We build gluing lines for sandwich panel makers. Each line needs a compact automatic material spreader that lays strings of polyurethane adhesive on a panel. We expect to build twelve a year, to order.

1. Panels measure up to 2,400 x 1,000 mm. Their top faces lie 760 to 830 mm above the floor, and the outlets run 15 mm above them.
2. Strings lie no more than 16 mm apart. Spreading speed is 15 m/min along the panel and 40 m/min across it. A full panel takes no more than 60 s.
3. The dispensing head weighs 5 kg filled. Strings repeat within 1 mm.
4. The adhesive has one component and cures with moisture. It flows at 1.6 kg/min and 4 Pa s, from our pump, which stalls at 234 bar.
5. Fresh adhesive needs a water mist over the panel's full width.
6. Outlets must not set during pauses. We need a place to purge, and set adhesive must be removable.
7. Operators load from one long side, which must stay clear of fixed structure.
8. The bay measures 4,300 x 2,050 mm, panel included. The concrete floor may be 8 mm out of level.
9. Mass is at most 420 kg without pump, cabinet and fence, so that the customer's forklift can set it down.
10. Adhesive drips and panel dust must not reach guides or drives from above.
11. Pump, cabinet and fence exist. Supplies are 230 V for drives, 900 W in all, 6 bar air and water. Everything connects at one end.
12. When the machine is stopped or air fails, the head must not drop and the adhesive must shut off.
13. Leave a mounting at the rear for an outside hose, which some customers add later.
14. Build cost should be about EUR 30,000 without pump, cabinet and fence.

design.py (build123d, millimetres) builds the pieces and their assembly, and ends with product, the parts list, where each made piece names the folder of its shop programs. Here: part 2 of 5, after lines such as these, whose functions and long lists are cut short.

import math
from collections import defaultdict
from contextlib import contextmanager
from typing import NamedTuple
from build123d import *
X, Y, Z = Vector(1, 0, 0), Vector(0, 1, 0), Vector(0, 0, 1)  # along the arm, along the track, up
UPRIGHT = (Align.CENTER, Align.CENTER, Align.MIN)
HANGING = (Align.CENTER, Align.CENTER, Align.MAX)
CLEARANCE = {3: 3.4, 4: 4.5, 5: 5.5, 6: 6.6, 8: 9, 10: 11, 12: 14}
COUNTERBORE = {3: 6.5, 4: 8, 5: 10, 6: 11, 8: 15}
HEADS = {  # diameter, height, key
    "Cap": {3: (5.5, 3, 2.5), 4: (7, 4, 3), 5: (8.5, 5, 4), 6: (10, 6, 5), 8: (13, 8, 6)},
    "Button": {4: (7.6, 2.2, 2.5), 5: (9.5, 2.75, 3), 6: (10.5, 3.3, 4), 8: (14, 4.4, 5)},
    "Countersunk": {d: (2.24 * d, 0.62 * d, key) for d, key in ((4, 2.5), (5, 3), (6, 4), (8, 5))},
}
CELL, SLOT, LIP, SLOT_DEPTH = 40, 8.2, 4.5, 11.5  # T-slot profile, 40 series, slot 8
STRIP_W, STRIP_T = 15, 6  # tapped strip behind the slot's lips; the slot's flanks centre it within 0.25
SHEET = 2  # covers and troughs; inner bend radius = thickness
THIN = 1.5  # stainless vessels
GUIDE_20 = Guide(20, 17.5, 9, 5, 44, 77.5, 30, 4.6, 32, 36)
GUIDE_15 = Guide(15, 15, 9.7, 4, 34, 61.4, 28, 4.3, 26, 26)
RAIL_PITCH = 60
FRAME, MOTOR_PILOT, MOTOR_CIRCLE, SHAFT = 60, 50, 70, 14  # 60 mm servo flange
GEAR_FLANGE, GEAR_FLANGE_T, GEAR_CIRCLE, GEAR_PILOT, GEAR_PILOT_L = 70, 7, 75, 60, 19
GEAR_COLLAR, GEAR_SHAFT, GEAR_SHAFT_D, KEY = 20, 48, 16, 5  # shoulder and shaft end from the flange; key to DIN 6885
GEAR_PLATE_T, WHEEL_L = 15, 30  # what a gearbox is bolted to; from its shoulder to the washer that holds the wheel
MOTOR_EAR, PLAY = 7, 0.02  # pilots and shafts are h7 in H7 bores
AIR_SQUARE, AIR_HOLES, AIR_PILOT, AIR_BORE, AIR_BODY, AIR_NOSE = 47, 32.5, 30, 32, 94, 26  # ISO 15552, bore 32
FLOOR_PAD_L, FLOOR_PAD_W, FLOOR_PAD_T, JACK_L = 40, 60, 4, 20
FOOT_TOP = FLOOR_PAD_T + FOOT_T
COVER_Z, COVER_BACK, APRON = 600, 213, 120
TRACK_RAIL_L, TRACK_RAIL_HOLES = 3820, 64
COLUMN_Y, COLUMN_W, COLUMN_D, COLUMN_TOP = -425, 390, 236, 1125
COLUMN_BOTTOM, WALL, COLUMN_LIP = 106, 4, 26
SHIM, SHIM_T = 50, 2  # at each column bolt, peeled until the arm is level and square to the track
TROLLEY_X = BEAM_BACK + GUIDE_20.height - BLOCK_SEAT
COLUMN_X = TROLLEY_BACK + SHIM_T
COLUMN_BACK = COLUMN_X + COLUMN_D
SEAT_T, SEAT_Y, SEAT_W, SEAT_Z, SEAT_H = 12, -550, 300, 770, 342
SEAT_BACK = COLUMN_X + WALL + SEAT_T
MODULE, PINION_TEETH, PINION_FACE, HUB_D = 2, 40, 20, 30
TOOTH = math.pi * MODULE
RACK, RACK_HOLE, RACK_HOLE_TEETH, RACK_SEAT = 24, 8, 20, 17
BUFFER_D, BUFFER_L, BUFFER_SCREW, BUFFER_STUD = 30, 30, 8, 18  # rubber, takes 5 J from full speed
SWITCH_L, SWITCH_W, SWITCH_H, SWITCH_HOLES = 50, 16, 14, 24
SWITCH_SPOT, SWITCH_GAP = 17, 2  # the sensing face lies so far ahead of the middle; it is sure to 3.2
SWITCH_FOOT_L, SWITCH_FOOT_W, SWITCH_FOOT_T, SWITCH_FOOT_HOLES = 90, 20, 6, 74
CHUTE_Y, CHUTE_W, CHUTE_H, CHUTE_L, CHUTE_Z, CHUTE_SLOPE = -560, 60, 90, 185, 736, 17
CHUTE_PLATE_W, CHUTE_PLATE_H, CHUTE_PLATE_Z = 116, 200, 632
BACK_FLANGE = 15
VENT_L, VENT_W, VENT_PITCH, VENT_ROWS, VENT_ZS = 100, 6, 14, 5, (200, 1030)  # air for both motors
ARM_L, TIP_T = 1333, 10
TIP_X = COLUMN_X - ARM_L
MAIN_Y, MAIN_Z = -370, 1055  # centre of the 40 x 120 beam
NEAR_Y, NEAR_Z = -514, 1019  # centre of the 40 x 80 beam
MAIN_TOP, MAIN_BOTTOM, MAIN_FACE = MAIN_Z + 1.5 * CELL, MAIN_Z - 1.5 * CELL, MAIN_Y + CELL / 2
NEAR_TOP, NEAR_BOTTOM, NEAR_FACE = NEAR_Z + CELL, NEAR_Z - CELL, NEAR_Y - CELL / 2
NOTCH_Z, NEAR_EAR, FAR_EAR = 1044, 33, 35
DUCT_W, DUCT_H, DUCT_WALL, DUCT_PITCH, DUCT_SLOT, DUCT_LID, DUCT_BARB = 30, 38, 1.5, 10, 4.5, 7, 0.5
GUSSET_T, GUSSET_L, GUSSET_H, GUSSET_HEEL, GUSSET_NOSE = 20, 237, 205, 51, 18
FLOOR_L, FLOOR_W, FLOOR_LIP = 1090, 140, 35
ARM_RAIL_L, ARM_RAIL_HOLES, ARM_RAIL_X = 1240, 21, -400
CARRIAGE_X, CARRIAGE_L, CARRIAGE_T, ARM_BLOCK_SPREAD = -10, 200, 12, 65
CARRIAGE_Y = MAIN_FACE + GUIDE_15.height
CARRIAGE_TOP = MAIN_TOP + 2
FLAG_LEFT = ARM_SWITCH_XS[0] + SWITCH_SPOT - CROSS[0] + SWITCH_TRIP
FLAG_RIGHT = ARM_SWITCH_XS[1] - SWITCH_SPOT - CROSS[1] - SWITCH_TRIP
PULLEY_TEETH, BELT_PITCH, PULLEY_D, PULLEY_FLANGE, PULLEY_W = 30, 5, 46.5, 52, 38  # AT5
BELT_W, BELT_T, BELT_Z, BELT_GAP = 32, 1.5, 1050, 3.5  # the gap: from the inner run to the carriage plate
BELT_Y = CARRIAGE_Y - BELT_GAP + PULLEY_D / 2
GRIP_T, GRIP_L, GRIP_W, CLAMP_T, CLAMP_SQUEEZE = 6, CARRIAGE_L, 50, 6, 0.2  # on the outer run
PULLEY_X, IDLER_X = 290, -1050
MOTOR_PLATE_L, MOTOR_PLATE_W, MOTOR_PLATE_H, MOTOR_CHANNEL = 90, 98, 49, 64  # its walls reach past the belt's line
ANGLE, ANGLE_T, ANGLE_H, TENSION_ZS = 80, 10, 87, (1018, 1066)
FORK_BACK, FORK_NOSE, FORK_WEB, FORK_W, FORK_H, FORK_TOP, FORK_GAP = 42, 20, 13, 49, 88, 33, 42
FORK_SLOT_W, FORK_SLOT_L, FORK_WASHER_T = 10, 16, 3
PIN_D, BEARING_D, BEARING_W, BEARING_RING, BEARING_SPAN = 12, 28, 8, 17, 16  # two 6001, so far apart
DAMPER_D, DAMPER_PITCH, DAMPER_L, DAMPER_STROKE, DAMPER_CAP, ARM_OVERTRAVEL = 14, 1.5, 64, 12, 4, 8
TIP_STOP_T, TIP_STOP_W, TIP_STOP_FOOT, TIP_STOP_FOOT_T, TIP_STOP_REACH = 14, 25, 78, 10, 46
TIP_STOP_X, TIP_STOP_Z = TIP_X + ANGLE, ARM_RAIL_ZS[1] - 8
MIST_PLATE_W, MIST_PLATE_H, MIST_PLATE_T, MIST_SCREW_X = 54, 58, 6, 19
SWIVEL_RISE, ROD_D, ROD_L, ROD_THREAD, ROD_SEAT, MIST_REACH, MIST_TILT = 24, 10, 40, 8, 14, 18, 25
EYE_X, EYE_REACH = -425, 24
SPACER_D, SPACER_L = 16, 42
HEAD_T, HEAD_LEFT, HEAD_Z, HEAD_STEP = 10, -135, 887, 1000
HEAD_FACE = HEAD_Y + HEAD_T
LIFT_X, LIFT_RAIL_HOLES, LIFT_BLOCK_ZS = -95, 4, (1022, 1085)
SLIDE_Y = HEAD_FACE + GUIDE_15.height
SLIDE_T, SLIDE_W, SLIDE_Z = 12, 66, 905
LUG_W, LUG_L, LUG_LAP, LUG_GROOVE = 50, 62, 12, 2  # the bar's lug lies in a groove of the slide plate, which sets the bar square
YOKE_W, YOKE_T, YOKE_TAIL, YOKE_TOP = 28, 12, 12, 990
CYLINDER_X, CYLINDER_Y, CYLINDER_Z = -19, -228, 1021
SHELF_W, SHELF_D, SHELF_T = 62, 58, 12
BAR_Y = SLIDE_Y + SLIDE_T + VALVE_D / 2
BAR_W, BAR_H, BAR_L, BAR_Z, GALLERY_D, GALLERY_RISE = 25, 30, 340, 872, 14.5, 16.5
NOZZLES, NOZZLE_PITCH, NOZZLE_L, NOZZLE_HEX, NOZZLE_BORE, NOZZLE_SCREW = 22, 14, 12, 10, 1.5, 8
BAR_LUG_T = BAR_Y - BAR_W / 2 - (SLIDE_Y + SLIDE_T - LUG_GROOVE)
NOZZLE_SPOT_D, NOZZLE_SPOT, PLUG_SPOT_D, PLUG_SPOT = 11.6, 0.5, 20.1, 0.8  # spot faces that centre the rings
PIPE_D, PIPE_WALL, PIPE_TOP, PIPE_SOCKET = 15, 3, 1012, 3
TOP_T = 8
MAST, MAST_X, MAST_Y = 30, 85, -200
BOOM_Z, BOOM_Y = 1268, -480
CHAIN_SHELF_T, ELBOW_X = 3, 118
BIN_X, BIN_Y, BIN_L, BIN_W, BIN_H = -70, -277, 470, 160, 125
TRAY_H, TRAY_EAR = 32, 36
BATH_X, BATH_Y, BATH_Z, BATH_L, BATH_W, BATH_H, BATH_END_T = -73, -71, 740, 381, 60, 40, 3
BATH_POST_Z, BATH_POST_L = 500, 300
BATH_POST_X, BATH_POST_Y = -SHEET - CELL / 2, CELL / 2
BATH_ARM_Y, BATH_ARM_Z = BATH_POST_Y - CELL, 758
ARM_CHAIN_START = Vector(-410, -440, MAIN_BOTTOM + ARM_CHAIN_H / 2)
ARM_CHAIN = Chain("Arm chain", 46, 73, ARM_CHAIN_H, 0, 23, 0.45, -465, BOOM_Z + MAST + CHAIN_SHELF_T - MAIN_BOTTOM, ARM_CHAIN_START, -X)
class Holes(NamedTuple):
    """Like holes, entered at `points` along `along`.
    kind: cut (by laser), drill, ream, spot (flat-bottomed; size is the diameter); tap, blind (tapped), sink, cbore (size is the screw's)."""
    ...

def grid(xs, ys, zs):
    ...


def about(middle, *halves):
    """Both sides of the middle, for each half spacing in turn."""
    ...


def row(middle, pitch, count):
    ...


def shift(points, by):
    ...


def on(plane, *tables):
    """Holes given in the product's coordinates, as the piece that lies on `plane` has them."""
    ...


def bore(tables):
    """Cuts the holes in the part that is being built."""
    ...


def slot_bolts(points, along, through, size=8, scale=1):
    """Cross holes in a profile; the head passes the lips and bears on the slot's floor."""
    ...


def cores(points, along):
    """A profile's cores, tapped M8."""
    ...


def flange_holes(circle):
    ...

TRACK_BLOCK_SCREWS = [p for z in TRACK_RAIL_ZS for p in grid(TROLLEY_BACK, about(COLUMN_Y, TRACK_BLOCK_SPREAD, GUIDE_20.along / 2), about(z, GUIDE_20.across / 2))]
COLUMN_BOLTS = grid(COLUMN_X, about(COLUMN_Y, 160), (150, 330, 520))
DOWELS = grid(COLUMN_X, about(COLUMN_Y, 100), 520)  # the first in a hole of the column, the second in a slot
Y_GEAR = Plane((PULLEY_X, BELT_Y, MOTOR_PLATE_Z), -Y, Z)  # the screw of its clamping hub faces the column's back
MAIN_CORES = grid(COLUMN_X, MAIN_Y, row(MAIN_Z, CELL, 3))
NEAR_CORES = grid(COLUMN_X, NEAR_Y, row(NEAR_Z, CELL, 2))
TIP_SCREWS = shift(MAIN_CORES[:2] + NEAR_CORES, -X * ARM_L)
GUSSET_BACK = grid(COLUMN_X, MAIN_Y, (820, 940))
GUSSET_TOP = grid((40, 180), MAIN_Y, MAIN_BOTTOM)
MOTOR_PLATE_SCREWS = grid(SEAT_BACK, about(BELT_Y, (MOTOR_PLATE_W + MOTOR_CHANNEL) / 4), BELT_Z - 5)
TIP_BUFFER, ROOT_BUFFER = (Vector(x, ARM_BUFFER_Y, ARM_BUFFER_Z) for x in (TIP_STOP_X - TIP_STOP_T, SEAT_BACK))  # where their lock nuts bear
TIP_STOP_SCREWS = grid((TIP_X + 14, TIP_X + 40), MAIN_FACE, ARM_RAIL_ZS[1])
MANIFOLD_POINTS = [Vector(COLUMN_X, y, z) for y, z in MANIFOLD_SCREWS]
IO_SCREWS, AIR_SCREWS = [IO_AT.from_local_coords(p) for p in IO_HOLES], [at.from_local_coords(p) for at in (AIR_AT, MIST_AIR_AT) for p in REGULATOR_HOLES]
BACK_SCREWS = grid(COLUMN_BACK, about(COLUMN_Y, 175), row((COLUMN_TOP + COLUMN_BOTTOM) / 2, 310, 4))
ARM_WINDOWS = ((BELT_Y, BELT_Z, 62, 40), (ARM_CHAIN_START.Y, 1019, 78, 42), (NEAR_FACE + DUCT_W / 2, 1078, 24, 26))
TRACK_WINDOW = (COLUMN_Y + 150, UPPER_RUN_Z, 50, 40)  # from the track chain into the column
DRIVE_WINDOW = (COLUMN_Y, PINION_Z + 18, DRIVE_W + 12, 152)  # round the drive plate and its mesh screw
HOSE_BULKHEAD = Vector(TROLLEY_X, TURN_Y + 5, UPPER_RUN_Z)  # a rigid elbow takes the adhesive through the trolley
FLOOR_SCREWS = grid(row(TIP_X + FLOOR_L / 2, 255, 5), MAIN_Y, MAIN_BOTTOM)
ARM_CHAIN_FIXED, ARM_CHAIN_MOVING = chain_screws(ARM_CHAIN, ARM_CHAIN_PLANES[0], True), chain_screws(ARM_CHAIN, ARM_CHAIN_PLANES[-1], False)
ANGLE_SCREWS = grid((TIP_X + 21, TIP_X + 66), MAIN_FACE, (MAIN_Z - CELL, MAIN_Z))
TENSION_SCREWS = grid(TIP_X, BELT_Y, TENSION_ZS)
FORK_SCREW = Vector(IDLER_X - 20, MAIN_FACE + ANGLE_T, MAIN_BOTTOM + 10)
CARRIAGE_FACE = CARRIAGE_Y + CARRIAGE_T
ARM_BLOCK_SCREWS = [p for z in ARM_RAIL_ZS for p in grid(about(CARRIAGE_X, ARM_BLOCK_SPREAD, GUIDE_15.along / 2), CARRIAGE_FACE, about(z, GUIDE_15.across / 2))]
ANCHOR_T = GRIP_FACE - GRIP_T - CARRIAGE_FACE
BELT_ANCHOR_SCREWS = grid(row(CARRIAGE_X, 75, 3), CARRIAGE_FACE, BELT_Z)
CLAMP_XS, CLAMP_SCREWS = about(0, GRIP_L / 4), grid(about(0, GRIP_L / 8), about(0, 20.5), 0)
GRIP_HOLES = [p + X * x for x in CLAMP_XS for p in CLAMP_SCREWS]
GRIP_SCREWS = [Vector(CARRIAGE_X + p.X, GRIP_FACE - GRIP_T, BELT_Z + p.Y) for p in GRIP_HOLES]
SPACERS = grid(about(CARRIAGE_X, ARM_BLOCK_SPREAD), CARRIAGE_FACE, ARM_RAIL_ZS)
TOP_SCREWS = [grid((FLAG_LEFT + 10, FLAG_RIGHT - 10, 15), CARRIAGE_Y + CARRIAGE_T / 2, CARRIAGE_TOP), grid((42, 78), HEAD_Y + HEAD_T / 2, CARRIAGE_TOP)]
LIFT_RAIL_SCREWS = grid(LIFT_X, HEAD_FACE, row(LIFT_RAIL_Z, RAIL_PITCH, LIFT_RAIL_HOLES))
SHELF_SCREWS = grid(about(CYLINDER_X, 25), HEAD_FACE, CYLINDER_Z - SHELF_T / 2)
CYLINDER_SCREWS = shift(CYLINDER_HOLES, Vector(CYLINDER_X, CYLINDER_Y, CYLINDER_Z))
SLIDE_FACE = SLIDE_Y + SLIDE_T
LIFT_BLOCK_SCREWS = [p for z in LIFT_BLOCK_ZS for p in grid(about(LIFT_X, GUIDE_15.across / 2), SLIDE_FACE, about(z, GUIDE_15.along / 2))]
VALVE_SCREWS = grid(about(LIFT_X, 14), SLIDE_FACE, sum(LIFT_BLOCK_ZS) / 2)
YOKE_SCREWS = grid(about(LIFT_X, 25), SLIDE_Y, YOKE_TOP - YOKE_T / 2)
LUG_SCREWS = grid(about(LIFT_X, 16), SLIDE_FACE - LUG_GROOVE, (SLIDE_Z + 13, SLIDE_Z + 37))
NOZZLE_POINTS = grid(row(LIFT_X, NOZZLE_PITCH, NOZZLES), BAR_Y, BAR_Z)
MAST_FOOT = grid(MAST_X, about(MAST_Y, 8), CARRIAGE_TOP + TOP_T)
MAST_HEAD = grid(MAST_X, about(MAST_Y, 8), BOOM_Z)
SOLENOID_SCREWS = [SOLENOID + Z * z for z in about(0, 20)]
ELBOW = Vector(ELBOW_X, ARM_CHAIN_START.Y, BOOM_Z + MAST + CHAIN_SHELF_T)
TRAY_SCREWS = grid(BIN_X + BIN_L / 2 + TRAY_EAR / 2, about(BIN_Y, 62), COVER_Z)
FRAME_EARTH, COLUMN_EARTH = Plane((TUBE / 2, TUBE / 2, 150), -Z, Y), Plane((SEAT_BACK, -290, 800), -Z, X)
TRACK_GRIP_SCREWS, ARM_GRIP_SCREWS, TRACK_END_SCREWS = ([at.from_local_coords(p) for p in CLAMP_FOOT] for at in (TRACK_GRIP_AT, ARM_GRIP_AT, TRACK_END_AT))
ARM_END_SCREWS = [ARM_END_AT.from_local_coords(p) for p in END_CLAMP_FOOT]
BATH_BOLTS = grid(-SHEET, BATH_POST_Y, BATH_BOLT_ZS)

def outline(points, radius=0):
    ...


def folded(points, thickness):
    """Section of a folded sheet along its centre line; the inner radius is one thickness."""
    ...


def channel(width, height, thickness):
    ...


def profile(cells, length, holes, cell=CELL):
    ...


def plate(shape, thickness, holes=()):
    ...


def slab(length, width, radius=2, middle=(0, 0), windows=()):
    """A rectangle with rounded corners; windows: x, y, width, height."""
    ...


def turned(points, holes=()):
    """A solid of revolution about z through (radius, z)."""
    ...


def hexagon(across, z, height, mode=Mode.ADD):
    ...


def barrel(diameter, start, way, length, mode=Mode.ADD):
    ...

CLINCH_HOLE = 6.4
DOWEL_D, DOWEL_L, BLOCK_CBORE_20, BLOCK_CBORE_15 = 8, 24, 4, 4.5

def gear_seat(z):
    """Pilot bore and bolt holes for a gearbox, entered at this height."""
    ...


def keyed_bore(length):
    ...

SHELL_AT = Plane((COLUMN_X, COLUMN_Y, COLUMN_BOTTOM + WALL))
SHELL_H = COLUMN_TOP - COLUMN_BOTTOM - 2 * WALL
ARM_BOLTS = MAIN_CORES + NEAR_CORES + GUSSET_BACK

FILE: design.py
SHELL_HOLES = on(
    SHELL_AT,
    Holes("cut", CLEARANCE[8], COLUMN_BOLTS + ARM_BOLTS, X, WALL),
    Holes("cut", CLEARANCE[8], shift(MOTOR_PLATE_SCREWS, -X * SEAT_T), -X, WALL),
    Holes("cut", DAMPER_D + 1, [ROOT_BUFFER - X * SEAT_T], -X, WALL),
    Holes("cut", 28, [HOSE_BULKHEAD + X * (COLUMN_X - TROLLEY_X)], X, WALL),
    Holes("cut", 11, [p + X * SHIM_T for p in TRACK_BLOCK_SCREWS if p.Z > COLUMN_BOTTOM], X, WALL),  # for a key to the upper blocks
    Holes("drill", CLEARANCE[5], MANIFOLD_POINTS, X, WALL),
    Holes("ream", DOWEL_D + 0.05, DOWELS[:1], X, WALL),
    Holes("tap", 4, BACK_SCREWS, -X, WALL),
)


def make_column_shell():
    side, front, back = (COLUMN_W - WALL) / 2, WALL / 2, COLUMN_D - WALL / 2
    lip = COLUMN_W / 2 - COLUMN_LIP
    with BuildPart() as shell:
        extrude(folded([(back, -lip), (back, -side), (front, -side), (front, side), (back, side), (back, lip)], WALL), SHELL_H, dir=Z)
        for y, z, w, h in (*ARM_WINDOWS, TRACK_WINDOW, DRIVE_WINDOW):
            extrude(Plane.YZ * slab(w, h, 5, (y - COLUMN_Y, z - SHELL_AT.origin.Z)), WALL, mode=Mode.SUBTRACT)
        with BuildSketch(Plane.YZ.shift_origin(SHELL_AT.to_local_coords(DOWELS[1]))):
            SlotOverall(DOWEL_D + 4, DOWEL_D + 0.3)
        extrude(amount=WALL, mode=Mode.SUBTRACT)
        bore(SHELL_HOLES)
    return shell.part


def make_column_lid():
    return plate(slab(COLUMN_D, COLUMN_W, 2 * WALL, (COLUMN_D / 2, 0)), WALL)


SEAT_AT = Plane((COLUMN_X + WALL, SEAT_Y, SEAT_Z), Y, X)
SEAT_HOLES = on(
    SEAT_AT,
    Holes("drill", CLEARANCE[8], shift(ARM_BOLTS, X * (WALL + SEAT_T)), -X, SEAT_T),
    Holes("tap", 8, MOTOR_PLATE_SCREWS, -X, SEAT_T),
    Holes("tap", DAMPER_D, [ROOT_BUFFER], -X, SEAT_T, pitch=DAMPER_PITCH),
    Holes("tap", 5, [*IO_SCREWS, *AIR_SCREWS, COLUMN_EARTH.origin], -X, SEAT_T),
)


def make_arm_seat():
    windows = [(y - SEAT_Y, z - SEAT_Z, w, h) for y, z, w, h in ARM_WINDOWS]
    return plate(slab(SEAT_W, SEAT_H, 8, (SEAT_W / 2, SEAT_H / 2), windows), SEAT_T, SEAT_HOLES)


BACK_AT = Plane((COLUMN_BACK, COLUMN_Y, COLUMN_BOTTOM))
BACK_HOLES = on(BACK_AT, Holes("cut", 5.5, BACK_SCREWS, X, SHEET))


def make_back_cover():
    side, lip = COLUMN_W / 2 + SHEET, SHEET - BACK_FLANGE
    with BuildPart() as cover:
        extrude(folded([(lip, -side), (SHEET / 2, -side), (SHEET / 2, side), (lip, side)], SHEET), COLUMN_TOP - COLUMN_BOTTOM, dir=Z)
        with BuildSketch(Plane.YZ):
            with Locations(*[(0, z - COLUMN_BOTTOM) for z in VENT_ZS]), GridLocations(VENT_L + 20, VENT_PITCH, 2, VENT_ROWS):
                SlotOverall(VENT_L, VENT_W)
        extrude(amount=SHEET, mode=Mode.SUBTRACT)
        bore(BACK_HOLES)
    return cover.part


CHUTE_PLATE_AT = Plane((COLUMN_BACK + SHEET, CHUTE_Y, CHUTE_PLATE_Z), Y, X)
CHUTE_AT = Pos(COLUMN_BACK + SHEET + WALL, CHUTE_Y, CHUTE_Z) * Rot(0, CHUTE_SLOPE, 0)
CHUTE_LEAN = math.tan(math.radians(CHUTE_SLOPE))
CHUTE_SCREW = Vector(CHUTE_L - 15, -CHUTE_W / 4)  # for the end link of an outside chain


def make_chute_plate():
    """Stiffens the cover under the chute; one of the cover's screws lies in its hole."""
    screws = [p + X * SHEET for p in BACK_SCREWS if p.Y < CHUTE_Y and 0 < p.Z - CHUTE_PLATE_Z < CHUTE_PLATE_H]
    return plate(slab(CHUTE_PLATE_W, CHUTE_PLATE_H, 3, (0, CHUTE_PLATE_H / 2)), WALL, on(CHUTE_PLATE_AT, Holes("cut", 12, screws, X, WALL)))


def make_chute():
    """Floor and near cheek of the outrigger for an outside hose chain, empty here; the cheek reaches back to the plate."""
    heel, side = 12, (SHEET - CHUTE_W) / 2
    with BuildPart() as chute:
        extrude(Plane.YZ * folded([(side, CHUTE_H), (side, SHEET / 2), (CHUTE_W / 2 - SHEET, SHEET / 2)], SHEET), CHUTE_L, dir=X)
        cheek = outline([(0, heel), (0, CHUTE_H), (-CHUTE_H * CHUTE_LEAN, CHUTE_H), (-heel * CHUTE_LEAN, heel)])
        extrude(Plane.XZ.offset(CHUTE_W / 2) * cheek, SHEET, dir=Y)
        bore([Holes("cut", CLEARANCE[6], [CHUTE_SCREW], Z, SHEET)])
    return chute.part


def make_chute_cheek():
    return plate(outline([(0, 0), (CHUTE_L, 0), (CHUTE_L, CHUTE_H), (-CHUTE_H * CHUTE_LEAN, CHUTE_H)]), SHEET)


MOTOR_PLATE_AT = Plane(Y_GEAR.origin + Z * MOTOR_PLATE_H, X, -Z)
MOTOR_PLATE_HOLES = gear_seat(MOTOR_PLATE_H) + on(MOTOR_PLATE_AT, Holes("drill", CLEARANCE[8], MOTOR_PLATE_SCREWS, X, MOTOR_PLATE_L))


def make_motor_plate():
    """The pulley runs in its channel, and the belt draws its walls against the seat."""
    with BuildPart() as block:
        extrude(slab(MOTOR_PLATE_L, MOTOR_PLATE_W, 3, (SEAT_BACK - PULLEY_X + MOTOR_PLATE_L / 2, 0)), MOTOR_PLATE_H)
        Box(2 * MOTOR_PLATE_L, MOTOR_CHANNEL, MOTOR_PLATE_H - GEAR_PLATE_T, align=UPRIGHT, mode=Mode.SUBTRACT)
        bore(MOTOR_PLATE_HOLES)
    return block.part


# ---------------------------------------------------------------- arm
MAIN_AT, NEAR_AT = Plane((TIP_X, MAIN_Y, MAIN_Z), Y, X), Plane((TIP_X, NEAR_Y, NEAR_Z), Y, X)
MAIN_HOLES = on(MAIN_AT, cores(MAIN_CORES, -X), cores(TIP_SCREWS[:2], X), *slot_bolts(shift(GUSSET_TOP, Z * 3 * CELL), -Z, 3 * CELL))
NEAR_HOLES = on(NEAR_AT, cores(NEAR_CORES, -X), cores(TIP_SCREWS[2:], X))


def make_main_beam():
    return profile(3, ARM_L, MAIN_HOLES)


def make_near_beam():
    return profile(2, ARM_L, NEAR_HOLES)


TIP_AT = Plane((TIP_X - TIP_T, NEAR_FACE, NEAR_BOTTOM), Y, X)
TIP_HOLES = on(TIP_AT, Holes("sink", 8, shift(TIP_SCREWS, -X * TIP_T), X, TIP_T))


def make_tip_plate():
    wide, notch, near, far = MAIN_FACE - NEAR_FACE, NOTCH_Z - NEAR_BOTTOM, 2 * CELL + DUCT_H, MAIN_TOP - NEAR_BOTTOM
    corners = [(0, 0), (wide, 0), (wide, far), (wide - FAR_EAR, far), (wide - FAR_EAR, notch), (NEAR_EAR, notch), (NEAR_EAR, near), (0, near)]
    return plate(outline(corners, 2), TIP_T, TIP_HOLES)


GUSSET_AT = Plane((COLUMN_X, MAIN_Y + GUSSET_T / 2, MAIN_BOTTOM), X, -Y)
GUSSET_HOLES = on(GUSSET_AT, Holes("blind", 8, GUSSET_BACK, -X, 22), Holes("blind", 8, GUSSET_TOP, -Z, 24))


def make_arm_gusset():
    """Its two seats are milled square in one set-up."""
    corners = [(0, 0), (-GUSSET_L, 0), (-GUSSET_L, -GUSSET_NOSE), (-GUSSET_HEEL, -GUSSET_H), (0, -GUSSET_H)]
    return plate(outline(corners, 2), GUSSET_T, GUSSET_HOLES)


FLOOR_AT = Plane((TIP_X + 1, MAIN_FACE - 2, MAIN_BOTTOM))
FLOOR_HOLES = on(FLOOR_AT, Holes("cut", CLEARANCE[5], FLOOR_SCREWS + ARM_CHAIN_FIXED + ARM_GRIP_SCREWS, -Z, SHEET))


def make_chain_floor():
    edge = SHEET / 2 - FLOOR_W
    with BuildPart() as floor:
        extrude(Plane.YZ * folded([(0, -SHEET / 2), (edge, -SHEET / 2), (edge, FLOOR_LIP)], SHEET), FLOOR_L, dir=X)
        bore(FLOOR_HOLES)
    return floor.part


ANGLE_AT = Plane((TIP_X, MAIN_FACE, MAIN_BOTTOM))
ANGLE_HOLES = on(
    ANGLE_AT,
    Holes("sink", 8, shift(ANGLE_SCREWS, Y * ANGLE_T), -Y, ANGLE_T),
    Holes("drill", CLEARANCE[6], TENSION_SCREWS, X, ANGLE_T),
    Holes("tap", 6, [FORK_SCREW], -Y, ANGLE_T),
)


def make_idler_angle():
    return plate(outline([(0, 0), (ANGLE, 0), (ANGLE, ANGLE_T), (ANGLE_T, ANGLE_T), (ANGLE_T, ANGLE), (0, ANGLE)]), ANGLE_H, ANGLE_HOLES)


FORK_AT = Plane((IDLER_X, FORK_SCREW.Y + FORK_W, BELT_Z), X, -Y)
FORK_R, FORK_SLOT = 5.5, Vector(FORK_SCREW.X - IDLER_X, FORK_SCREW.Z - BELT_Z)
FORK_THREADS = shift(TENSION_SCREWS, X * (IDLER_X - FORK_BACK - TIP_X))
FORK_HOLES = on(
    FORK_AT,
    Holes("ream", PIN_D, [Vector(IDLER_X, BELT_Y, BELT_Z + FORK_TOP)], -Z, FORK_H),
    Holes("blind", 6, FORK_THREADS[:1], X, FORK_WEB + 4),
    Holes("tap", 6, FORK_THREADS[1:], X, FORK_WEB + 2),
)


def make_idler_fork():
    with BuildSketch() as shape:
        with Locations((-FORK_BACK, FORK_TOP)):
            Rectangle(FORK_BACK + FORK_NOSE, FORK_H, align=(Align.MIN, Align.MAX))
        with Locations((FORK_WEB - FORK_BACK, 0)):
            RectangleRounded(2 * FORK_BACK, FORK_GAP, FORK_R, align=(Align.MIN, Align.CENTER), mode=Mode.SUBTRACT)
        with Locations(FORK_SLOT):
            SlotOverall(FORK_SLOT_L, FORK_SLOT_W, mode=Mode.SUBTRACT)
    return plate(shape.sketch, FORK_W, FORK_HOLES)


TIP_STOP_AT = Plane((TIP_STOP_X, MAIN_FACE, TIP_STOP_Z))
TIP_STOP_HOLES = on(TIP_STOP_AT, Holes("drill", CLEARANCE[8], TIP_STOP_SCREWS, Y, TIP_STOP_FOOT_T), Holes("tap", DAMPER_D, [TIP_BUFFER], X, TIP_STOP_T, pitch=DAMPER_PITCH))


def make_tip_stop():
    """Holds the outer buffer on the main beam, apart from the belt's tensioner."""
    corners = [(0, 0), (0, TIP_STOP_REACH), (-TIP_STOP_T, TIP_STOP_REACH), (-TIP_STOP_T, TIP_STOP_FOOT_T), (-TIP_STOP_FOOT, TIP_STOP_FOOT_T), (-TIP_STOP_FOOT, 0)]
    return plate(outline(corners, 4), TIP_STOP_W, TIP_STOP_HOLES)


IDLER_SEAT_L, FLANGE_T, IDLER_THROAT = (PULLEY_W - BEARING_SPAN) / 2, 2, 24
IDLER_SEAT = BEARING_D - 0.02  # N7


def make_idler():
    """Runs under the belt's teeth; a bearing is pressed in from each side against the shoulder between them."""
    rim, flange, seat, throat, top = PULLEY_D / 2, PULLEY_FLANGE / 2, IDLER_SEAT / 2, IDLER_THROAT / 2, PULLEY_W
    half = [(throat, IDLER_SEAT_L), (seat, IDLER_SEAT_L), (seat, 0.5), (seat + 0.5, 0), (flange, 0), (flange, FLANGE_T), (rim, FLANGE_T)]
    return turned(half + [(r, top - z) for r, z in half[::-1]])


PIN_HEAD_D, PIN_HEAD, PIN_TAIL, CLIP_D, CLIP_T = 16, 3, 4, 9, 1.1


def make_idler_pin():
    """Its head lies on z = 0; the groove takes a DIN 6799 clip."""
    r, groove, end = (PIN_D - PLAY) / 2, -FORK_H - CLIP_T - 0.1, -FORK_H - PIN_TAIL
    head = [(0, PIN_HEAD), (PIN_HEAD_D / 2 - 0.5, PIN_HEAD), (PIN_HEAD_D / 2, PIN_HEAD - 0.5), (PIN_HEAD_D / 2, 0), (r, 0)]
    return turned(head + [(r, -FORK_H), (CLIP_D / 2, -FORK_H), (CLIP_D / 2, groove), (r, groove), (r, end + 0.8), (r - 0.8, end), (0, end)])


def bush(outer, inner, length, edge=0.3):
    a, b = outer / 2, inner / 2
    return turned([(b, 0), (a, 0), (a, length - edge), (a - edge, length), (b, length)])


COLLAR_L, COLLAR_BORE = (FORK_GAP - BEARING_SPAN - 0.2) / 2 - BEARING_W, 12.2  # 0.2 of end play in the fork


def make_bearing_collar():
    return bush(SPACER_D, COLLAR_BORE, COLLAR_L)


def make_bearing_sleeve():
    """Stands between the two inner rings."""
    return bush(SPACER_D, COLLAR_BORE, BEARING_SPAN)


MIST_SCREWS = [Vector(-MIST_SCREW_X, CELL / 2, MIST_PLATE_T), Vector(MIST_SCREW_X, -CELL / 2, MIST_PLATE_T)]
MIST_PLATE_HOLES = [Holes("drill", CLEARANCE[5], MIST_SCREWS, -Z, MIST_PLATE_T), Holes("sink", 6, [Vector()], Z, MIST_PLATE_T)]
ROD_RELIEF_D, ROD_RELIEF = 6.2, 2.5


def make_mist_plate():
    return plate(slab(MIST_PLATE_W, MIST_PLATE_H, 3), MIST_PLATE_T, MIST_PLATE_HOLES)


def make_mist_rod():
    r, top = ROD_D / 2, ROD_L + ROD_RELIEF + ROD_THREAD
    shank = [(0, 0), (r - 0.5, 0), (r, 0.5), (r, ROD_L), (ROD_RELIEF_D / 2, ROD_L), (ROD_RELIEF_D / 2, ROD_L + ROD_RELIEF)]
    return turned(shank + [(4, ROD_L + ROD_RELIEF), (4, top - 1), (3, top), (0, top)])


EYE_T, EYE_W, EYE_H = 4, 24, 70
EYE_SCREWS = grid(0, -EYE_T, row(CELL, CELL, 2))
EYE_HOLES = [Holes("cut", CLEARANCE[5], EYE_SCREWS, Y, EYE_T), Holes("cut", 12.5, [Vector(0, -EYE_REACH, EYE_T)], -Z, EYE_T)]


def make_sensor_bracket():
    with BuildPart() as bracket:
        section = folded([(-EYE_T / 2, EYE_H), (-EYE_T / 2, EYE_T / 2), (-EYE_REACH - EYE_W / 2, EYE_T / 2)], EYE_T)
        extrude(Plane.YZ * section, EYE_W / 2, both=True)
        bore(EYE_HOLES)
    return bracket.part


# ---------------------------------------------------------------- carriage and head
CARRIAGE_AT = Plane((CARRIAGE_X, CARRIAGE_Y, MAIN_BOTTOM), -X, Y)
CARRIAGE_H = CARRIAGE_TOP - MAIN_BOTTOM
CARRIAGE_HOLES = on(
    CARRIAGE_AT,
    Holes("cbore", 4, ARM_BLOCK_SCREWS, -Y, CARRIAGE_T, BLOCK_CBORE_15),
    Holes("tap", 6, SPACERS + BELT_ANCHOR_SCREWS, -Y, CARRIAGE_T),
    Holes("blind", 5, TOP_SCREWS[0], -Z, 14),
)


def make_carriage_plate():
    return plate(slab(CARRIAGE_L, CARRIAGE_H, 4, (0, CARRIAGE_H / 2)), CARRIAGE_T, CARRIAGE_HOLES)


BELT_ANCHOR_AT = Plane((CARRIAGE_X, CARRIAGE_FACE, BELT_Z), -X, Y)
BELT_ANCHOR_CBORE = 10
BELT_ANCHOR_HOLES = on(BELT_ANCHOR_AT, Holes("cbore", 6, shift(BELT_ANCHOR_SCREWS, Y * ANCHOR_T), -Y, ANCHOR_T, BELT_ANCHOR_CBORE), Holes("blind", 4, GRIP_SCREWS, -Y, 10))


def make_belt_anchor():
    """Carries the toothed grip out to the belt's outer run, where the ends are laid in by hand and seen."""
    with BuildPart() as anchor:
        Box(GRIP_L, GRIP_W, ANCHOR_T, align=UPRIGHT)
        bore(BELT_ANCHOR_HOLES)
    return anchor.part


CLAMP_HOLES = [Holes("drill", CLEARANCE[4], shift(CLAMP_SCREWS, Z * CLAMP_T), -Z, CLAMP_T)]
CLAMP_L, CLAMP_CHANNEL, CLAMP_CHANNEL_H = GRIP_L / 2 - 2, BELT_W + 1, BELT_T - CLAMP_SQUEEZE


def make_belt_clamp():
    """Squeezes one end of the belt into the toothed grip."""
    with BuildPart() as clamp:
        extrude(slab(CLAMP_L, GRIP_W), CLAMP_T)
        with Locations((0, 0, CLAMP_T)):
            Box(CLAMP_L, CLAMP_CHANNEL, CLAMP_CHANNEL_H, align=HANGING, mode=Mode.SUBTRACT)
        bore(CLAMP_HOLES)
    return clamp.part


def make_spacer():
    return bush(SPACER_D, CLEARANCE[6], SPACER_L, 0.5)


HEAD_AT = Plane((0, HEAD_FACE, HEAD_Z), X, -Y)
HEAD_HOLES = on(
    HEAD_AT,
    Holes("drill", 7, shift(SPACERS, Y * (SPACER_L + HEAD_T)), -Y, HEAD_T),
    Holes("tap", 4, LIFT_RAIL_SCREWS, -Y, HEAD_T),
    Holes("drill", CLEARANCE[5], SHELF_SCREWS, -Y, HEAD_T),
    Holes("blind", 5, TOP_SCREWS[1], -Z, 14),
)


def make_head_plate():
    right, tail, step, top = CARRIAGE_X + CARRIAGE_L / 2, 2 * LIFT_X - HEAD_LEFT, HEAD_STEP - HEAD_Z, CARRIAGE_TOP - HEAD_Z
    return plate(outline([(HEAD_LEFT, 0), (tail, 0), (tail, step), (right, step), (right, top), (HEAD_LEFT, top)], 5), HEAD_T, HEAD_HOLES)


SHELF_AT = Plane((CYLINDER_X, CYLINDER_Y, CYLINDER_Z - SHELF_T))
SHELF_HOLES = on(
    SHELF_AT,
    Holes("ream", AIR_PILOT, [SHELF_AT.origin + Z * SHELF_T], -Z, SHELF_T),
    Holes("drill", CLEARANCE[6], CYLINDER_SCREWS, -Z, SHELF_T),
    Holes("blind", 5, SHELF_SCREWS, Y, 12),
)


def make_cylinder_shelf():
    return plate(slab(SHELF_W, SHELF_D, 2, (0, HEAD_FACE - CYLINDER_Y + SHELF_D / 2)), SHELF_T, SHELF_HOLES)


SLIDE_AT = Plane((LIFT_X, SLIDE_Y, SLIDE_Z), Z, Y)
SLIDE_H = CARRIAGE_TOP - SLIDE_Z
SLIDE_HOLES = on(
    SLIDE_AT,
    Holes("cbore", 4, LIFT_BLOCK_SCREWS, -Y, SLIDE_T, BLOCK_CBORE_15),
    Holes("tap", 5, VALVE_SCREWS, -Y, SLIDE_T),
    Holes("drill", CLEARANCE[6], shift(YOKE_SCREWS, Y * SLIDE_T), -Y, SLIDE_T),
    Holes("tap", 6, shift(LUG_SCREWS, Y * LUG_GROOVE), -Y, SLIDE_T),
)
GROOVE_W, GROOVE_L, GROOVE_R = LUG_W + 0.1, 57, 5


def make_slide_plate():
    with BuildPart() as slide:
        extrude(slab(SLIDE_H, SLIDE_W, 3, (SLIDE_H / 2, 0)), SLIDE_T)
        extrude(Plane.XY.offset(SLIDE_T) * slab(2 * GROOVE_L, GROOVE_W, GROOVE_R), -LUG_GROOVE, mode=Mode.SUBTRACT)
        bore(SLIDE_HOLES)
    return slide.part


YOKE_AT = Plane((LIFT_X - SLIDE_W / 2, SLIDE_Y - YOKE_TAIL, YOKE_TOP - YOKE_T))
ROD_END = Vector(CYLINDER_X, CYLINDER_Y, YOKE_TOP)
YOKE_HOLES = on(YOKE_AT, Holes("tap", 6, YOKE_SCREWS, -Y, YOKE_TAIL), Holes("cut", CLEARANCE[10], [ROD_END], -Z, YOKE_T))


def make_yoke():
    """Its tail lies behind the slide plate."""
    step, length = SLIDE_W + 3, CYLINDER_X + YOKE_W / 2 - YOKE_AT.origin.X
    return plate(outline([(0, 0), (length, 0), (length, YOKE_W), (step, YOKE_W), (step, YOKE_TAIL), (0, YOKE_TAIL)], 2), YOKE_T, YOKE_HOLES)


BAR_AT = Plane((LIFT_X - BAR_L / 2, BAR_Y, BAR_Z + GALLERY_RISE), Y, X)
BAR_ENDS = [Plane(BAR_AT.origin, Y, -X), BAR_AT.offset(BAR_L)]
PLUG_D, PLUG_PITCH, PLUG_L = 16, 1.5, 12
PIPE_MOUTH = Vector(LIFT_X, BAR_Y, BAR_Z + BAR_H)
GALLERY = on(BAR_AT, *[Holes("drill", GALLERY_D, [end.origin], -end.z_dir, BAR_L / 2) for end in BAR_ENDS])
PLUG_HOLES = on(BAR_AT, *[h for end in BAR_ENDS for h in (Holes("spot", PLUG_SPOT_D, [end.origin], -end.z_dir, PLUG_SPOT), Holes("tap", PLUG_D, [end.origin], -end.z_dir, PLUG_L + 2, pitch=PLUG_PITCH))])
NOZZLE_HOLES = on(BAR_AT, Holes("spot", NOZZLE_SPOT_D, NOZZLE_POINTS, Z, NOZZLE_SPOT), Holes("tap", NOZZLE_SCREW, NOZZLE_POINTS, Z, GALLERY_RISE - GALLERY_D / 2 + 1.5))
FEED_HOLES = on(BAR_AT, Holes("drill", PIPE_D - 2 * PIPE_WALL, [PIPE_MOUTH], -Z, BAR_H - GALLERY_RISE), Holes("spot", PIPE_D + 0.1, [PIPE_MOUTH], -Z, PIPE_SOCKET))
BAR_HOLES = PLUG_HOLES + NOZZLE_HOLES + FEED_HOLES
PIPE_L = PIPE_TOP - PIPE_MOUTH.Z + PIPE_SOCKET
NOZZLE_THREAD, NOZZLE_RELIEF, NOZZLE_RELIEF_D, NOZZLE_CONE, NOZZLE_TIP = 10, 2, 6.2, 6, 3
NOZZLE_COLLAR_D, NOZZLE_COLLAR, NOZZLE_INLET, NOZZLE_INLET_L = 12, 1.5, 3, 15


def make_spreader_bar():
    """One gallery feeds all nozzles; it is plugged at both ends, to be reamed out when adhesive has cured in it."""
    with BuildPart() as bar:
        with Locations((0, BAR_H / 2 - GALLERY_RISE, 0)):
            Box(BAR_W, BAR_H, BAR_L, align=UPRIGHT)
        bore(GALLERY + BAR_HOLES)
    return bar.part


BAR_LUG_AT = Plane((LIFT_X, SLIDE_FACE - LUG_GROOVE + BAR_LUG_T / 2, PIPE_MOUTH.Z - LUG_LAP))
BAR_LUG_HOLES = on(BAR_LUG_AT, Holes("drill", CLEARANCE[6], LUG_SCREWS, Y, BAR_LUG_T))


def make_bar_lug():
    """Carries the bar, so that the pipe only feeds it."""
    with BuildPart() as lug:
        Box(LUG_W, BAR_LUG_T, LUG_L, align=UPRIGHT)
        bore(BAR_LUG_HOLES)
    return lug.part


def make_feed_pipe():
    with BuildPart() as pipe:
        Cylinder(PIPE_D / 2, PIPE_L, align=UPRIGHT)
        Hole(PIPE_D / 2 - PIPE_WALL)
    return pipe.part

def make_nozzle():
    """Its round collar covers the whole sealing ring and lies on z = 0, the thread above it."""
    r = NOZZLE_SCREW / 2
    neck = [(0, 0), (NOZZLE_RELIEF_D / 2, 0), (NOZZLE_RELIEF_D / 2, NOZZLE_RELIEF), (r, NOZZLE_RELIEF), (r, NOZZLE_THREAD - 1), (r - 1, NOZZLE_THREAD), (0, NOZZLE_THREAD)]
    with BuildPart() as nozzle:
        revolve(Plane.XZ * outline(neck), Axis.Z)
        Cylinder(NOZZLE_COLLAR_D / 2, NOZZLE_COLLAR, align=HANGING)
        hexagon(NOZZLE_HEX, NOZZLE_CONE - NOZZLE_L, NOZZLE_L - NOZZLE_CONE)
        with Locations((0, 0, -NOZZLE_L)):
            Cone(NOZZLE_TIP / 2, NOZZLE_HEX / 2 - 0.5, NOZZLE_CONE, align=UPRIGHT)
        Hole(NOZZLE_BORE / 2)
        barrel(NOZZLE_INLET, Z * NOZZLE_THREAD, -Z, NOZZLE_INLET_L, Mode.SUBTRACT)
    return nozzle.part


TOP_AT = Plane((0, 0, CARRIAGE_TOP))
TOP_HOLES = on(TOP_AT, Holes("cut", 6, shift(TOP_SCREWS[0] + TOP_SCREWS[1], Z * TOP_T), -Z, TOP_T), Holes("cut", CLEARANCE[6], MAST_FOOT, -Z, TOP_T))


def make_top_plate():
    """Ties carriage and head plate and carries the mast; it widens only beyond the column's side."""
    left, right, mast_right, waist_x, neck_x = FLAG_LEFT - 4, CARRIAGE_X + CARRIAGE_L / 2, MAST_X + MAST / 2 + 5, 30, 50
    root_y, waist_y, neck_y, side_y, tip_y = CARRIAGE_Y - 4, CARRIAGE_FACE + 8, HEAD_FACE + 8, COLUMN_Y + COLUMN_W / 2 + 8, MAST_Y + MAST / 2 + 5
    corners = [(left, root_y), (right, root_y), (right, side_y), (mast_right, side_y), (mast_right, tip_y), (neck_x, tip_y), (neck_x, neck_y), (waist_x, neck_y), (waist_x, waist_y), (left, waist_y)]
    return plate(outline(corners, 4), TOP_T, TOP_HOLES)


FLAG_AT = Plane((FLAG_LEFT, CARRIAGE_Y + CARRIAGE_T / 2, CARRIAGE_TOP + TOP_T))
FLAG_SCREWS = shift(TOP_SCREWS[0][:2], Z * (TOP_T + SHEET))
FLAG_HOLES = on(FLAG_AT, Holes("cut", CLEARANCE[5], FLAG_SCREWS, -Z, SHEET))


def make_limit_flag():
    """Steps up from the top plate and passes over both arm switches."""
    low, high = SHEET / 2, MAIN_TOP + SWITCH_FOOT_T + SWITCH_H + SWITCH_GAP + SHEET / 2 - FLAG_AT.origin.Z
    web, end = -14, MAIN_Y - SWITCH_W / 2 - FLAG_AT.origin.Y
    with BuildPart() as flag:
        extrude(Plane.YZ * folded([(10, low), (web, low), (web, high), (end, high)], SHEET), FLAG_RIGHT - FLAG_LEFT, dir=X)
        bore(FLAG_HOLES)
    return flag.part


MAST_AT = Plane((MAST_X, MAST_Y, CARRIAGE_TOP + TOP_T))
MAST_L = BOOM_Z - CARRIAGE_TOP - TOP_T
MAST_HOLES = on(MAST_AT, Holes("blind", 6, MAST_FOOT, Z, 14), Holes("blind", 6, MAST_HEAD, -Z, 16), Holes("blind", 4, SOLENOID_SCREWS, Y, 12))


def make_mast():
    with BuildPart() as mast:
        Box(MAST, MAST, MAST_L, align=UPRIGHT)
        bore(MAST_HOLES)
    return mast.part


BOOM_AT = Plane((MAST_X, MAST_Y + MAST / 2, BOOM_Z + MAST / 2), X, -Y)
BOOM_L = BOOM_AT.origin.Y - BOOM_Y
BOOM_HOLES = on(BOOM_AT, *slot_bolts(shift(MAST_HEAD, Z * MAST), -Z, MAST, 6, MAST / CELL), Holes("drill", CLEARANCE[5], shift(ARM_CHAIN_MOVING, -Z * CHAIN_SHELF_T), -Z, MAST))


def make_boom():
    return profile(1, BOOM_L, BOOM_HOLES, MAST)


CHAIN_SHELF_AT = Plane((MAST_X - MAST / 2, ARM_CHAIN_START.Y, BOOM_Z + MAST))
CHAIN_SHELF_HOLES = on(CHAIN_SHELF_AT, Holes("cut", CLEARANCE[5], ARM_CHAIN_MOVING + ARM_END_SCREWS, -Z, CHAIN_SHELF_T), Holes("cut", CLEARANCE[8], [ELBOW], -Z, CHAIN_SHELF_T))


def make_chain_shelf():
    length, ear = ELBOW_X + 12 - CHAIN_SHELF_AT.origin.X, 10
    return plate(slab(length, ARM_CHAIN.width + ear, 5, (length / 2, ear / 2)), CHAIN_SHELF_T, CHAIN_SHELF_HOLES)


# ---------------------------------------------------------------- purge bin and oil bath: TIG welded
TRAY_AT = Plane((BIN_X, BIN_Y, COVER_Z))
TRAY_HOLES = on(TRAY_AT, Holes("cut", 6, TRAY_SCREWS, Z, SHEET))
BIN_Z = COVER_Z + SHEET


def make_bin_tray():
    wide, front = BIN_W + 2 * SHEET + 2, -BIN_L / 2 - SHEET - 1.5
    tongue = wide - 8 * SHEET
    with BuildPart() as tray:
        extrude(Plane.YZ.offset(front + 6) * channel(wide, TRAY_H, SHEET), BIN_L / 2 - front - 6, dir=X)
        extrude(Plane.XZ * folded([(front, TRAY_H), (front, SHEET / 2), (BIN_L / 2 + TRAY_EAR, SHEET / 2)], SHEET), tongue / 2, both=True)
        bore(TRAY_HOLES)
    return tray.part


def make_bin_body():
    with BuildPart() as body:
        extrude(Plane.YZ * channel(BIN_W, BIN_H, THIN), BIN_L / 2 - THIN, both=True)
    return body.part


def make_bin_end():
    with BuildSketch() as shape:
        Rectangle(BIN_W, BIN_H, align=(Align.CENTER, Align.MIN))
        fillet(shape.vertices().group_by(Axis.Y)[0], 2 * THIN)
    return plate(shape.sketch, THIN)


def make_bath_body():
    with BuildPart() as body:
        extrude(Plane.YZ * channel(BATH_W, BATH_H, THIN), BATH_L / 2, both=True)
    return body.part


BATH_END_HOLES = [Holes("cut", CLEARANCE[8], [Vector(BATH_ARM_Y - BATH_Y, BATH_ARM_Z - BATH_Z, 0)], Z, BATH_END_T)]


def make_bath_end():
    front, back, lug, drop = -BATH_W / 2, 105, (40, 85), 22
    corners = [(front, 0), (lug[0], 0), (lug[0], -drop), (lug[1], -drop), (lug[1], 0), (back, 0), (back, BATH_H), (front, BATH_H)]
    return plate(outline(corners, 2), BATH_END_T, BATH_END_HOLES)


BATH_POST_AT = Plane((BATH_POST_X, BATH_POST_Y, BATH_POST_Z))
BATH_ARM_AT = Plane((BATH_X - BATH_L / 2, BATH_ARM_Y, BATH_ARM_Z), Y, X)
BATH_ARM_BOLT = Vector(BATH_POST_X, BATH_POST_Y + CELL / 2, BATH_ARM_Z)
BATH_POST_HOLES = on(BATH_POST_AT, *slot_bolts(shift(BATH_BOLTS, -X * CELL), X, CELL, 5), *slot_bolts([BATH_ARM_BOLT], -Y, CELL, 6))
BATH_ARM_HOLES = [cores([Vector()], Z), cores([Z * BATH_L], -Z)]


def make_bath_post():
    return profile(1, BATH_POST_L, BATH_POST_HOLES)


def make_bath_arm():
    return profile(1, BATH_L, BATH_ARM_HOLES)


# ================================================================ bought parts
def make_screw(kind, size, length):
    head, height, key = HEADS[kind][size]
    r, tip = size / 2, min(0.6, 0.12 * size)
    top = {
        "Cap": [(r, 0), (head / 2, 0), (head / 2, 0.9 * height), (head / 2 - 0.1 * height, height), (0, height)],
        "Button": [(r, 0), (head / 2, 0), (head / 2, 0.15 * height), (0.44 * head, 0.5 * height), (0.33 * head, 0.83 * height), (0.22 * head, height), (0, height)],
        "Countersunk": [(r, -height), (head / 2, 0), (0, 0)],
    }[kind]
    with BuildPart() as screw:
        revolve(Plane.XZ * outline([(0, -length), (r - tip, -length), (r, tip - length), *top]), Axis.Z)
        hexagon(key, top[-1][1], -0.55 * height, Mode.SUBTRACT)
    return screw.part


def make_nut(size, across, height):
    corner = across / math.sqrt(3)
    edge = (corner - across / 2) * 0.6
    with BuildPart() as nut:
        hexagon(across, 0, height)
        revolve(Plane.XZ * outline([(size / 2, 0), (across / 2, 0), (corner + 0.1, edge), (corner + 0.1, height - edge), (across / 2, height), (size / 2, height)]), Axis.Z, mode=Mode.INTERSECT)
    return nut.part


def make_hexagon_screw(size, length, across, height):
    with BuildPart() as screw:
        add(make_nut(size, across, height))
        add(turned([(0, -length), (size / 2 - 0.6, -length), (size / 2, 0.6 - length), (size / 2, height), (0, height)]))
    return screw.part


def make_washer(inner, outer, thickness):
    return turned([(inner / 2, 0), (outer / 2, 0), (outer / 2, thickness), (inner / 2, thickness)])


def make_pin(diameter, length):
    r = diameter / 2
    return turned([(0, 0), (0.8 * r, 0), (r, 0.2 * r), (r, length - 0.2 * r), (0.8 * r, length), (0, length)])


def make_flush_stud():
    return turned([(0, 0), (2.5, 0), (2.5, 15.4), (1.9, 16), (0, 16)])


def make_clinch_nut():
    return turned([(2.5, -0.9), (CLINCH_HOLE / 2, -0.9), (CLINCH_HOLE / 2, 0), (4.35, 0), (4.35, 2), (2.5, 2)])


def make_levelling_screw():
    with BuildPart() as screw:
        revolve(Plane.XZ * outline([(0, -JACK_L), (4.4, -JACK_L), (5, 0.6 - JACK_L), (5, 0), (0, 0)]), Axis.Z)
        hexagon(5, 0, -7.8, Mode.SUBTRACT)
    return screw.part


ANCHOR_L = FOOT_TOP + 18


def make_floor_anchor():
    return turned([(0, 0), (6, 0), (6, ANCHOR_L - 1), (5, ANCHOR_L), (0, ANCHOR_L)])


def make_column_shim():
    """Its slot opens to -x."""
    with BuildPart() as shim:
        with BuildSketch():
            RectangleRounded(SHIM, SHIM, 3)
            with Locations((-SHIM / 2, 0)):
                SlotCenterToCenter(SHIM, CLEARANCE[8], mode=Mode.SUBTRACT)
        extrude(amount=SHIM_T)
    return shim.part


def slot_nut_thread(size):
    return [Holes("tap", size, [-Z * 0.5], -Z, LIP + STRIP_T - 0.5)]


def make_slot_nut(size):
    """The profile's face is z = 0, the slot runs along x."""
    with BuildPart() as nut:
        with Locations((0, 0, -LIP)):
            Box(20, 13, STRIP_T, align=HANGING)
            Box(20, SLOT - 0.1, LIP - 0.5, align=UPRIGHT)
        bore(slot_nut_thread(size))
    return nut.part


def make_clip():
    with BuildPart() as clip:
        Cylinder(9.25, CLIP_T, align=UPRIGHT)
        Hole(CLIP_D / 2)
        with Locations((10, 0, 0)):
            Box(20, 7.7, CLIP_T, align=UPRIGHT, mode=Mode.SUBTRACT)
    return clip.part


def make_bearing_inner_ring():
    return make_washer(PIN_D, BEARING_RING + 0.1, BEARING_W)


def make_bearing_outer_ring():
    r, hole = BEARING_D / 2, BEARING_RING / 2 + 0.15
    return turned([(hole, 0.3), (r - 2.3, 0.3), (r - 2.3, 0), (r, 0), (r, BEARING_W), (r - 2.3, BEARING_W), (r - 2.3, BEARING_W - 0.3), (hole, BEARING_W - 0.3)])


def rail_section(guide, play=0):
    side, waist, top = guide.rail_w / 2 + play, 0.36 * guide.rail_w + play, guide.rail_h + play
    flank = [(side, 0), (side, 0.3 * guide.rail_h), (waist, 0.42 * guide.rail_h), (waist, 0.6 * guide.rail_h - play), (side, 0.74 * guide.rail_h - play), (side, top - 1), (side - 1, top)]
    return outline(flank + [(-y, z) for y, z in flank[::-1]])


def rail_screws(guide, count):
    return grid(row(0, RAIL_PITCH, count), 0, guide.seat)


def rail(guide, length, count):
    depth = guide.rail_h - guide.seat
    with BuildPart() as piece:
        extrude(Plane.YZ * rail_section(guide), length / 2, both=True)
        bore([Holes("cbore", guide.screw, shift(rail_screws(guide, count), Z * depth), -Z, guide.rail_h, depth)])
    return piece.part


def block_threads(guide):
    return [Holes("tap", guide.screw, grid(about(0, guide.along / 2), about(0, guide.across / 2), guide.height), -Z, guide.screw + 1.5)]


def ball_block(guide):
    """Steel body between two end caps with wipers."""
    with BuildPart() as block:
        with Locations((0, 0, guide.gap)):
            Box(0.65 * guide.block_l, guide.block_w, guide.height - guide.gap, align=UPRIGHT)
            Box(guide.block_l, guide.block_w - 1, guide.height - guide.gap - 0.7, align=UPRIGHT)
        extrude(Plane.YZ * rail_section(guide, 0.03), guide.block_l, both=True, mode=Mode.SUBTRACT)
        bore(block_threads(guide))
    return block.part


def make_track_rail():
    return rail(GUIDE_20, TRACK_RAIL_L, TRACK_RAIL_HOLES)


def make_arm_rail():
    return rail(GUIDE_15, ARM_RAIL_L, ARM_RAIL_HOLES)


def make_lift_rail():
    return rail(GUIDE_15, CARRIAGE_TOP - HEAD_Z, LIFT_RAIL_HOLES)


def rack_screws(count):
    return grid(row(count * TOOTH / 2, RACK_HOLE_TEETH * TOOTH, count // RACK_HOLE_TEETH), 0, RACK_SEAT)


def rack(count):
    """Along x from the middle of a gap; the teeth point to +y, the holes lie on y = 0."""
    pitch_line, lean = RACK - MODULE - RACK_HOLE, math.tan(math.radians(20))
    tip, root = TOOTH / 4 - MODULE * lean, TOOTH / 4 + 1.25 * MODULE * lean
    tooth = ((-root, -1.25 * MODULE), (-tip, MODULE), (tip, MODULE), (root, -1.25 * MODULE))
    teeth = [((k + 0.5) * TOOTH + x, pitch_line + y) for k in range(count) for x, y in tooth]
    floor, start, end = pitch_line - 1.25 * MODULE, 0.1, count * TOOTH - 0.1
    shape = outline([(start, -RACK_HOLE), (start, floor), *teeth, (end, floor), (end, -RACK_HOLE)])
    return plate(shape, RACK, [Holes("cbore", 6, shift(rack_screws(count), Z * (RACK - RACK_SEAT)), -Z, RACK, RACK - RACK_SEAT)])


ADAPTER_L, CARRIER_L, HUB_SLIT, JOURNAL_D = 28, 22, 1.5, 25


def gearbox_threads(length):
    return [Holes("drill", CLEARANCE[5], flange_holes(GEAR_CIRCLE), -Z, GEAR_FLANGE_T), Holes("tap", 5, shift(flange_holes(MOTOR_CIRCLE), -Z * length), Z, 15)]


def hub_screw(length):
    """Where the head of the clamping hub's screw bears."""
    return Vector(11.5, 5, 14 - length)


def hub_thread(length):
    return [Holes("tap", 4, [hub_screw(length) - Y * (5 + HUB_SLIT / 2)], -Y, 16)]


def gearbox_case(length):
    """The mounting face is z = 0, the output shaft points to +z."""
    with BuildPart() as case:
        Cylinder(FRAME / 2, length - ADAPTER_L, align=HANGING)
        extrude(slab(GEAR_FLANGE, GEAR_FLANGE, 4), -GEAR_FLANGE_T)
        Cylinder((GEAR_PILOT - PLAY) / 2, GEAR_PILOT_L, align=UPRIGHT)
        chamfer(case.edges().sort_by(Axis.Z)[-1], 0.5)
        extrude(Plane.XY.offset(-length) * slab(FRAME, FRAME, 4), ADAPTER_L)
        barrel(JOURNAL_D + 0.05, Z * GEAR_PILOT_L, -Z, GEAR_PILOT_L + 12, Mode.SUBTRACT)
        barrel(40.05, -Z * 12, -Z, length, Mode.SUBTRACT)
        barrel(MOTOR_PILOT, -Z * length, Z, 3.5, Mode.SUBTRACT)
        barrel(COUNTERBORE[4], hub_screw(length), Y, FRAME, Mode.SUBTRACT)
        bore(gearbox_threads(length))
    return case.part


def gearbox_input(length):
    """Sun gear with its clamping hub."""
    hub = 4 - length
    with BuildPart() as sun:
        add(turned([(SHAFT / 2, hub), (19.9, hub), (19.9, hub + 20), (10, hub + 20), (10, -12.1 - CARRIER_L), (0, -12.1 - CARRIER_L), (0, hub + 27), (SHAFT / 2, hub + 27)]))
        with Locations((0, 0, hub)):
            Box(FRAME, HUB_SLIT, 27, align=(Align.MIN, Align.CENTER, Align.MIN), mode=Mode.SUBTRACT)
        barrel(COUNTERBORE[4], hub_screw(length), Y, FRAME, Mode.SUBTRACT)
        barrel(CLEARANCE[4], hub_screw(length), -Y, 5, Mode.SUBTRACT)
        bore(hub_thread(length))
    return sun.part


OUTPUT_THREAD = [Holes("tap", 5, [Z * GEAR_SHAFT], -Z, 12.5)]  # DIN 332 centre hole
KEY_L, KEY_Z = 25, (GEAR_COLLAR + GEAR_SHAFT) / 2


def make_key():
    """Lies in the gearbox shaft, in that shaft's coordinates."""
    with BuildPart() as key:
        with BuildSketch(Plane.YZ.offset(GEAR_SHAFT_D / 2 - 3)):
            with Locations((0, KEY_Z)):
                SlotOverall(KEY_L, KEY, rotation=90)
        extrude(amount=KEY)
    return key.part


def gearbox_output():
    """Planet carrier and output shaft."""
    r = (GEAR_SHAFT_D - PLAY) / 2
    shaft = [(JOURNAL_D / 2, -12.05), (JOURNAL_D / 2, GEAR_COLLAR), (r, GEAR_COLLAR), (r, GEAR_SHAFT - 0.5), (r - 0.5, GEAR_SHAFT), (0, GEAR_SHAFT)]
    with BuildPart() as output:
        add(turned([(0, -12 - CARRIER_L), (20, -12 - CARRIER_L), (20, -12.05), *shaft], OUTPUT_THREAD))
        add(make_key(), mode=Mode.SUBTRACT)
    return output.part


PLUG_ZS, PLUG_H = (-28, -18), 16  # power from the flange, encoder from the end


def motor_stator(length):
    """Housing with windings, encoder and, in the long one, the brake; the flange is z = 0."""
    with BuildPart() as stator:
        extrude(slab(FRAME, FRAME, 4), -MOTOR_EAR)
        with BuildSketch() as body:
            Rectangle(FRAME, FRAME)
            chamfer(body.vertices(), 17.5)
        extrude(amount=-length)
        Cylinder((MOTOR_PILOT - PLAY) / 2, 3, align=UPRIGHT)
        with Locations((FRAME / 2 + PLUG_H / 2, 0, PLUG_ZS[0]), (FRAME / 2 + PLUG_H / 2, 0, -length - PLUG_ZS[1])):
            Box(PLUG_H, 22, 20)
        barrel(SHAFT + 0.05, Z * 3, -Z, length - 8, Mode.SUBTRACT)
        barrel(30.6, -Z * 12, -Z, 46, Mode.SUBTRACT)
        bore([Holes("drill", CLEARANCE[5], flange_holes(MOTOR_CIRCLE), -Z, MOTOR_EAR)])
    return stator.part


def motor_rotor(length):
    r = SHAFT / 2
    return turned([(0, 30), (r - 0.5, 30), (r, 29.5), (r, -12.05), (15, -12.05), (15, -57.95), (r, -57.95), (r, 12 - length), (0, 12 - length)])


def make_pulley():
    with BuildPart() as pulley:
        with BuildSketch():
            Circle(PULLEY_D / 2)
            with PolarLocations(PULLEY_D / 2, PULLEY_TEETH):
                Rectangle(2.4, 3, mode=Mode.SUBTRACT)
        extrude(amount=PULLEY_W)
        for z in (0, PULLEY_W - FLANGE_T):
            barrel(PULLEY_FLANGE, Z * z, Z, FLANGE_T)
        keyed_bore(PULLEY_W)
        barrel(24, Z * WHEEL_L, Z, PULLEY_W, Mode.SUBTRACT)
    return pulley.part


def make_belt():
    with BuildPart() as belt:
        with BuildSketch():
            SlotCenterToCenter(PULLEY_X - IDLER_X, PULLEY_D + 2 * BELT_T)
            SlotCenterToCenter(PULLEY_X - IDLER_X, PULLEY_D, mode=Mode.SUBTRACT)
        extrude(amount=BELT_W / 2, both=True)
    return belt.part


def make_belt_grip():
    with BuildPart() as grip:
        Box(GRIP_L, GRIP_W, GRIP_T, align=UPRIGHT)
        with GridLocations(BELT_PITCH, 0, GRIP_L // BELT_PITCH, 1):
            Box(2.7, GRIP_W, 1.2, align=UPRIGHT, mode=Mode.SUBTRACT)
        bore([Holes("drill", CLEARANCE[4], GRIP_HOLES, Z, GRIP_T)])
    return grip.part


def make_track_buffer():
    r, core = BUFFER_D / 2, BUFFER_SCREW / 2
    return turned([(0, -BUFFER_STUD), (core, -BUFFER_STUD), (core, 0), (r, 0), (r, BUFFER_L - 2), (r - 2, BUFFER_L), (0, BUFFER_L)])


DAMPER_NOSE = DAMPER_CAP + DAMPER_STROKE
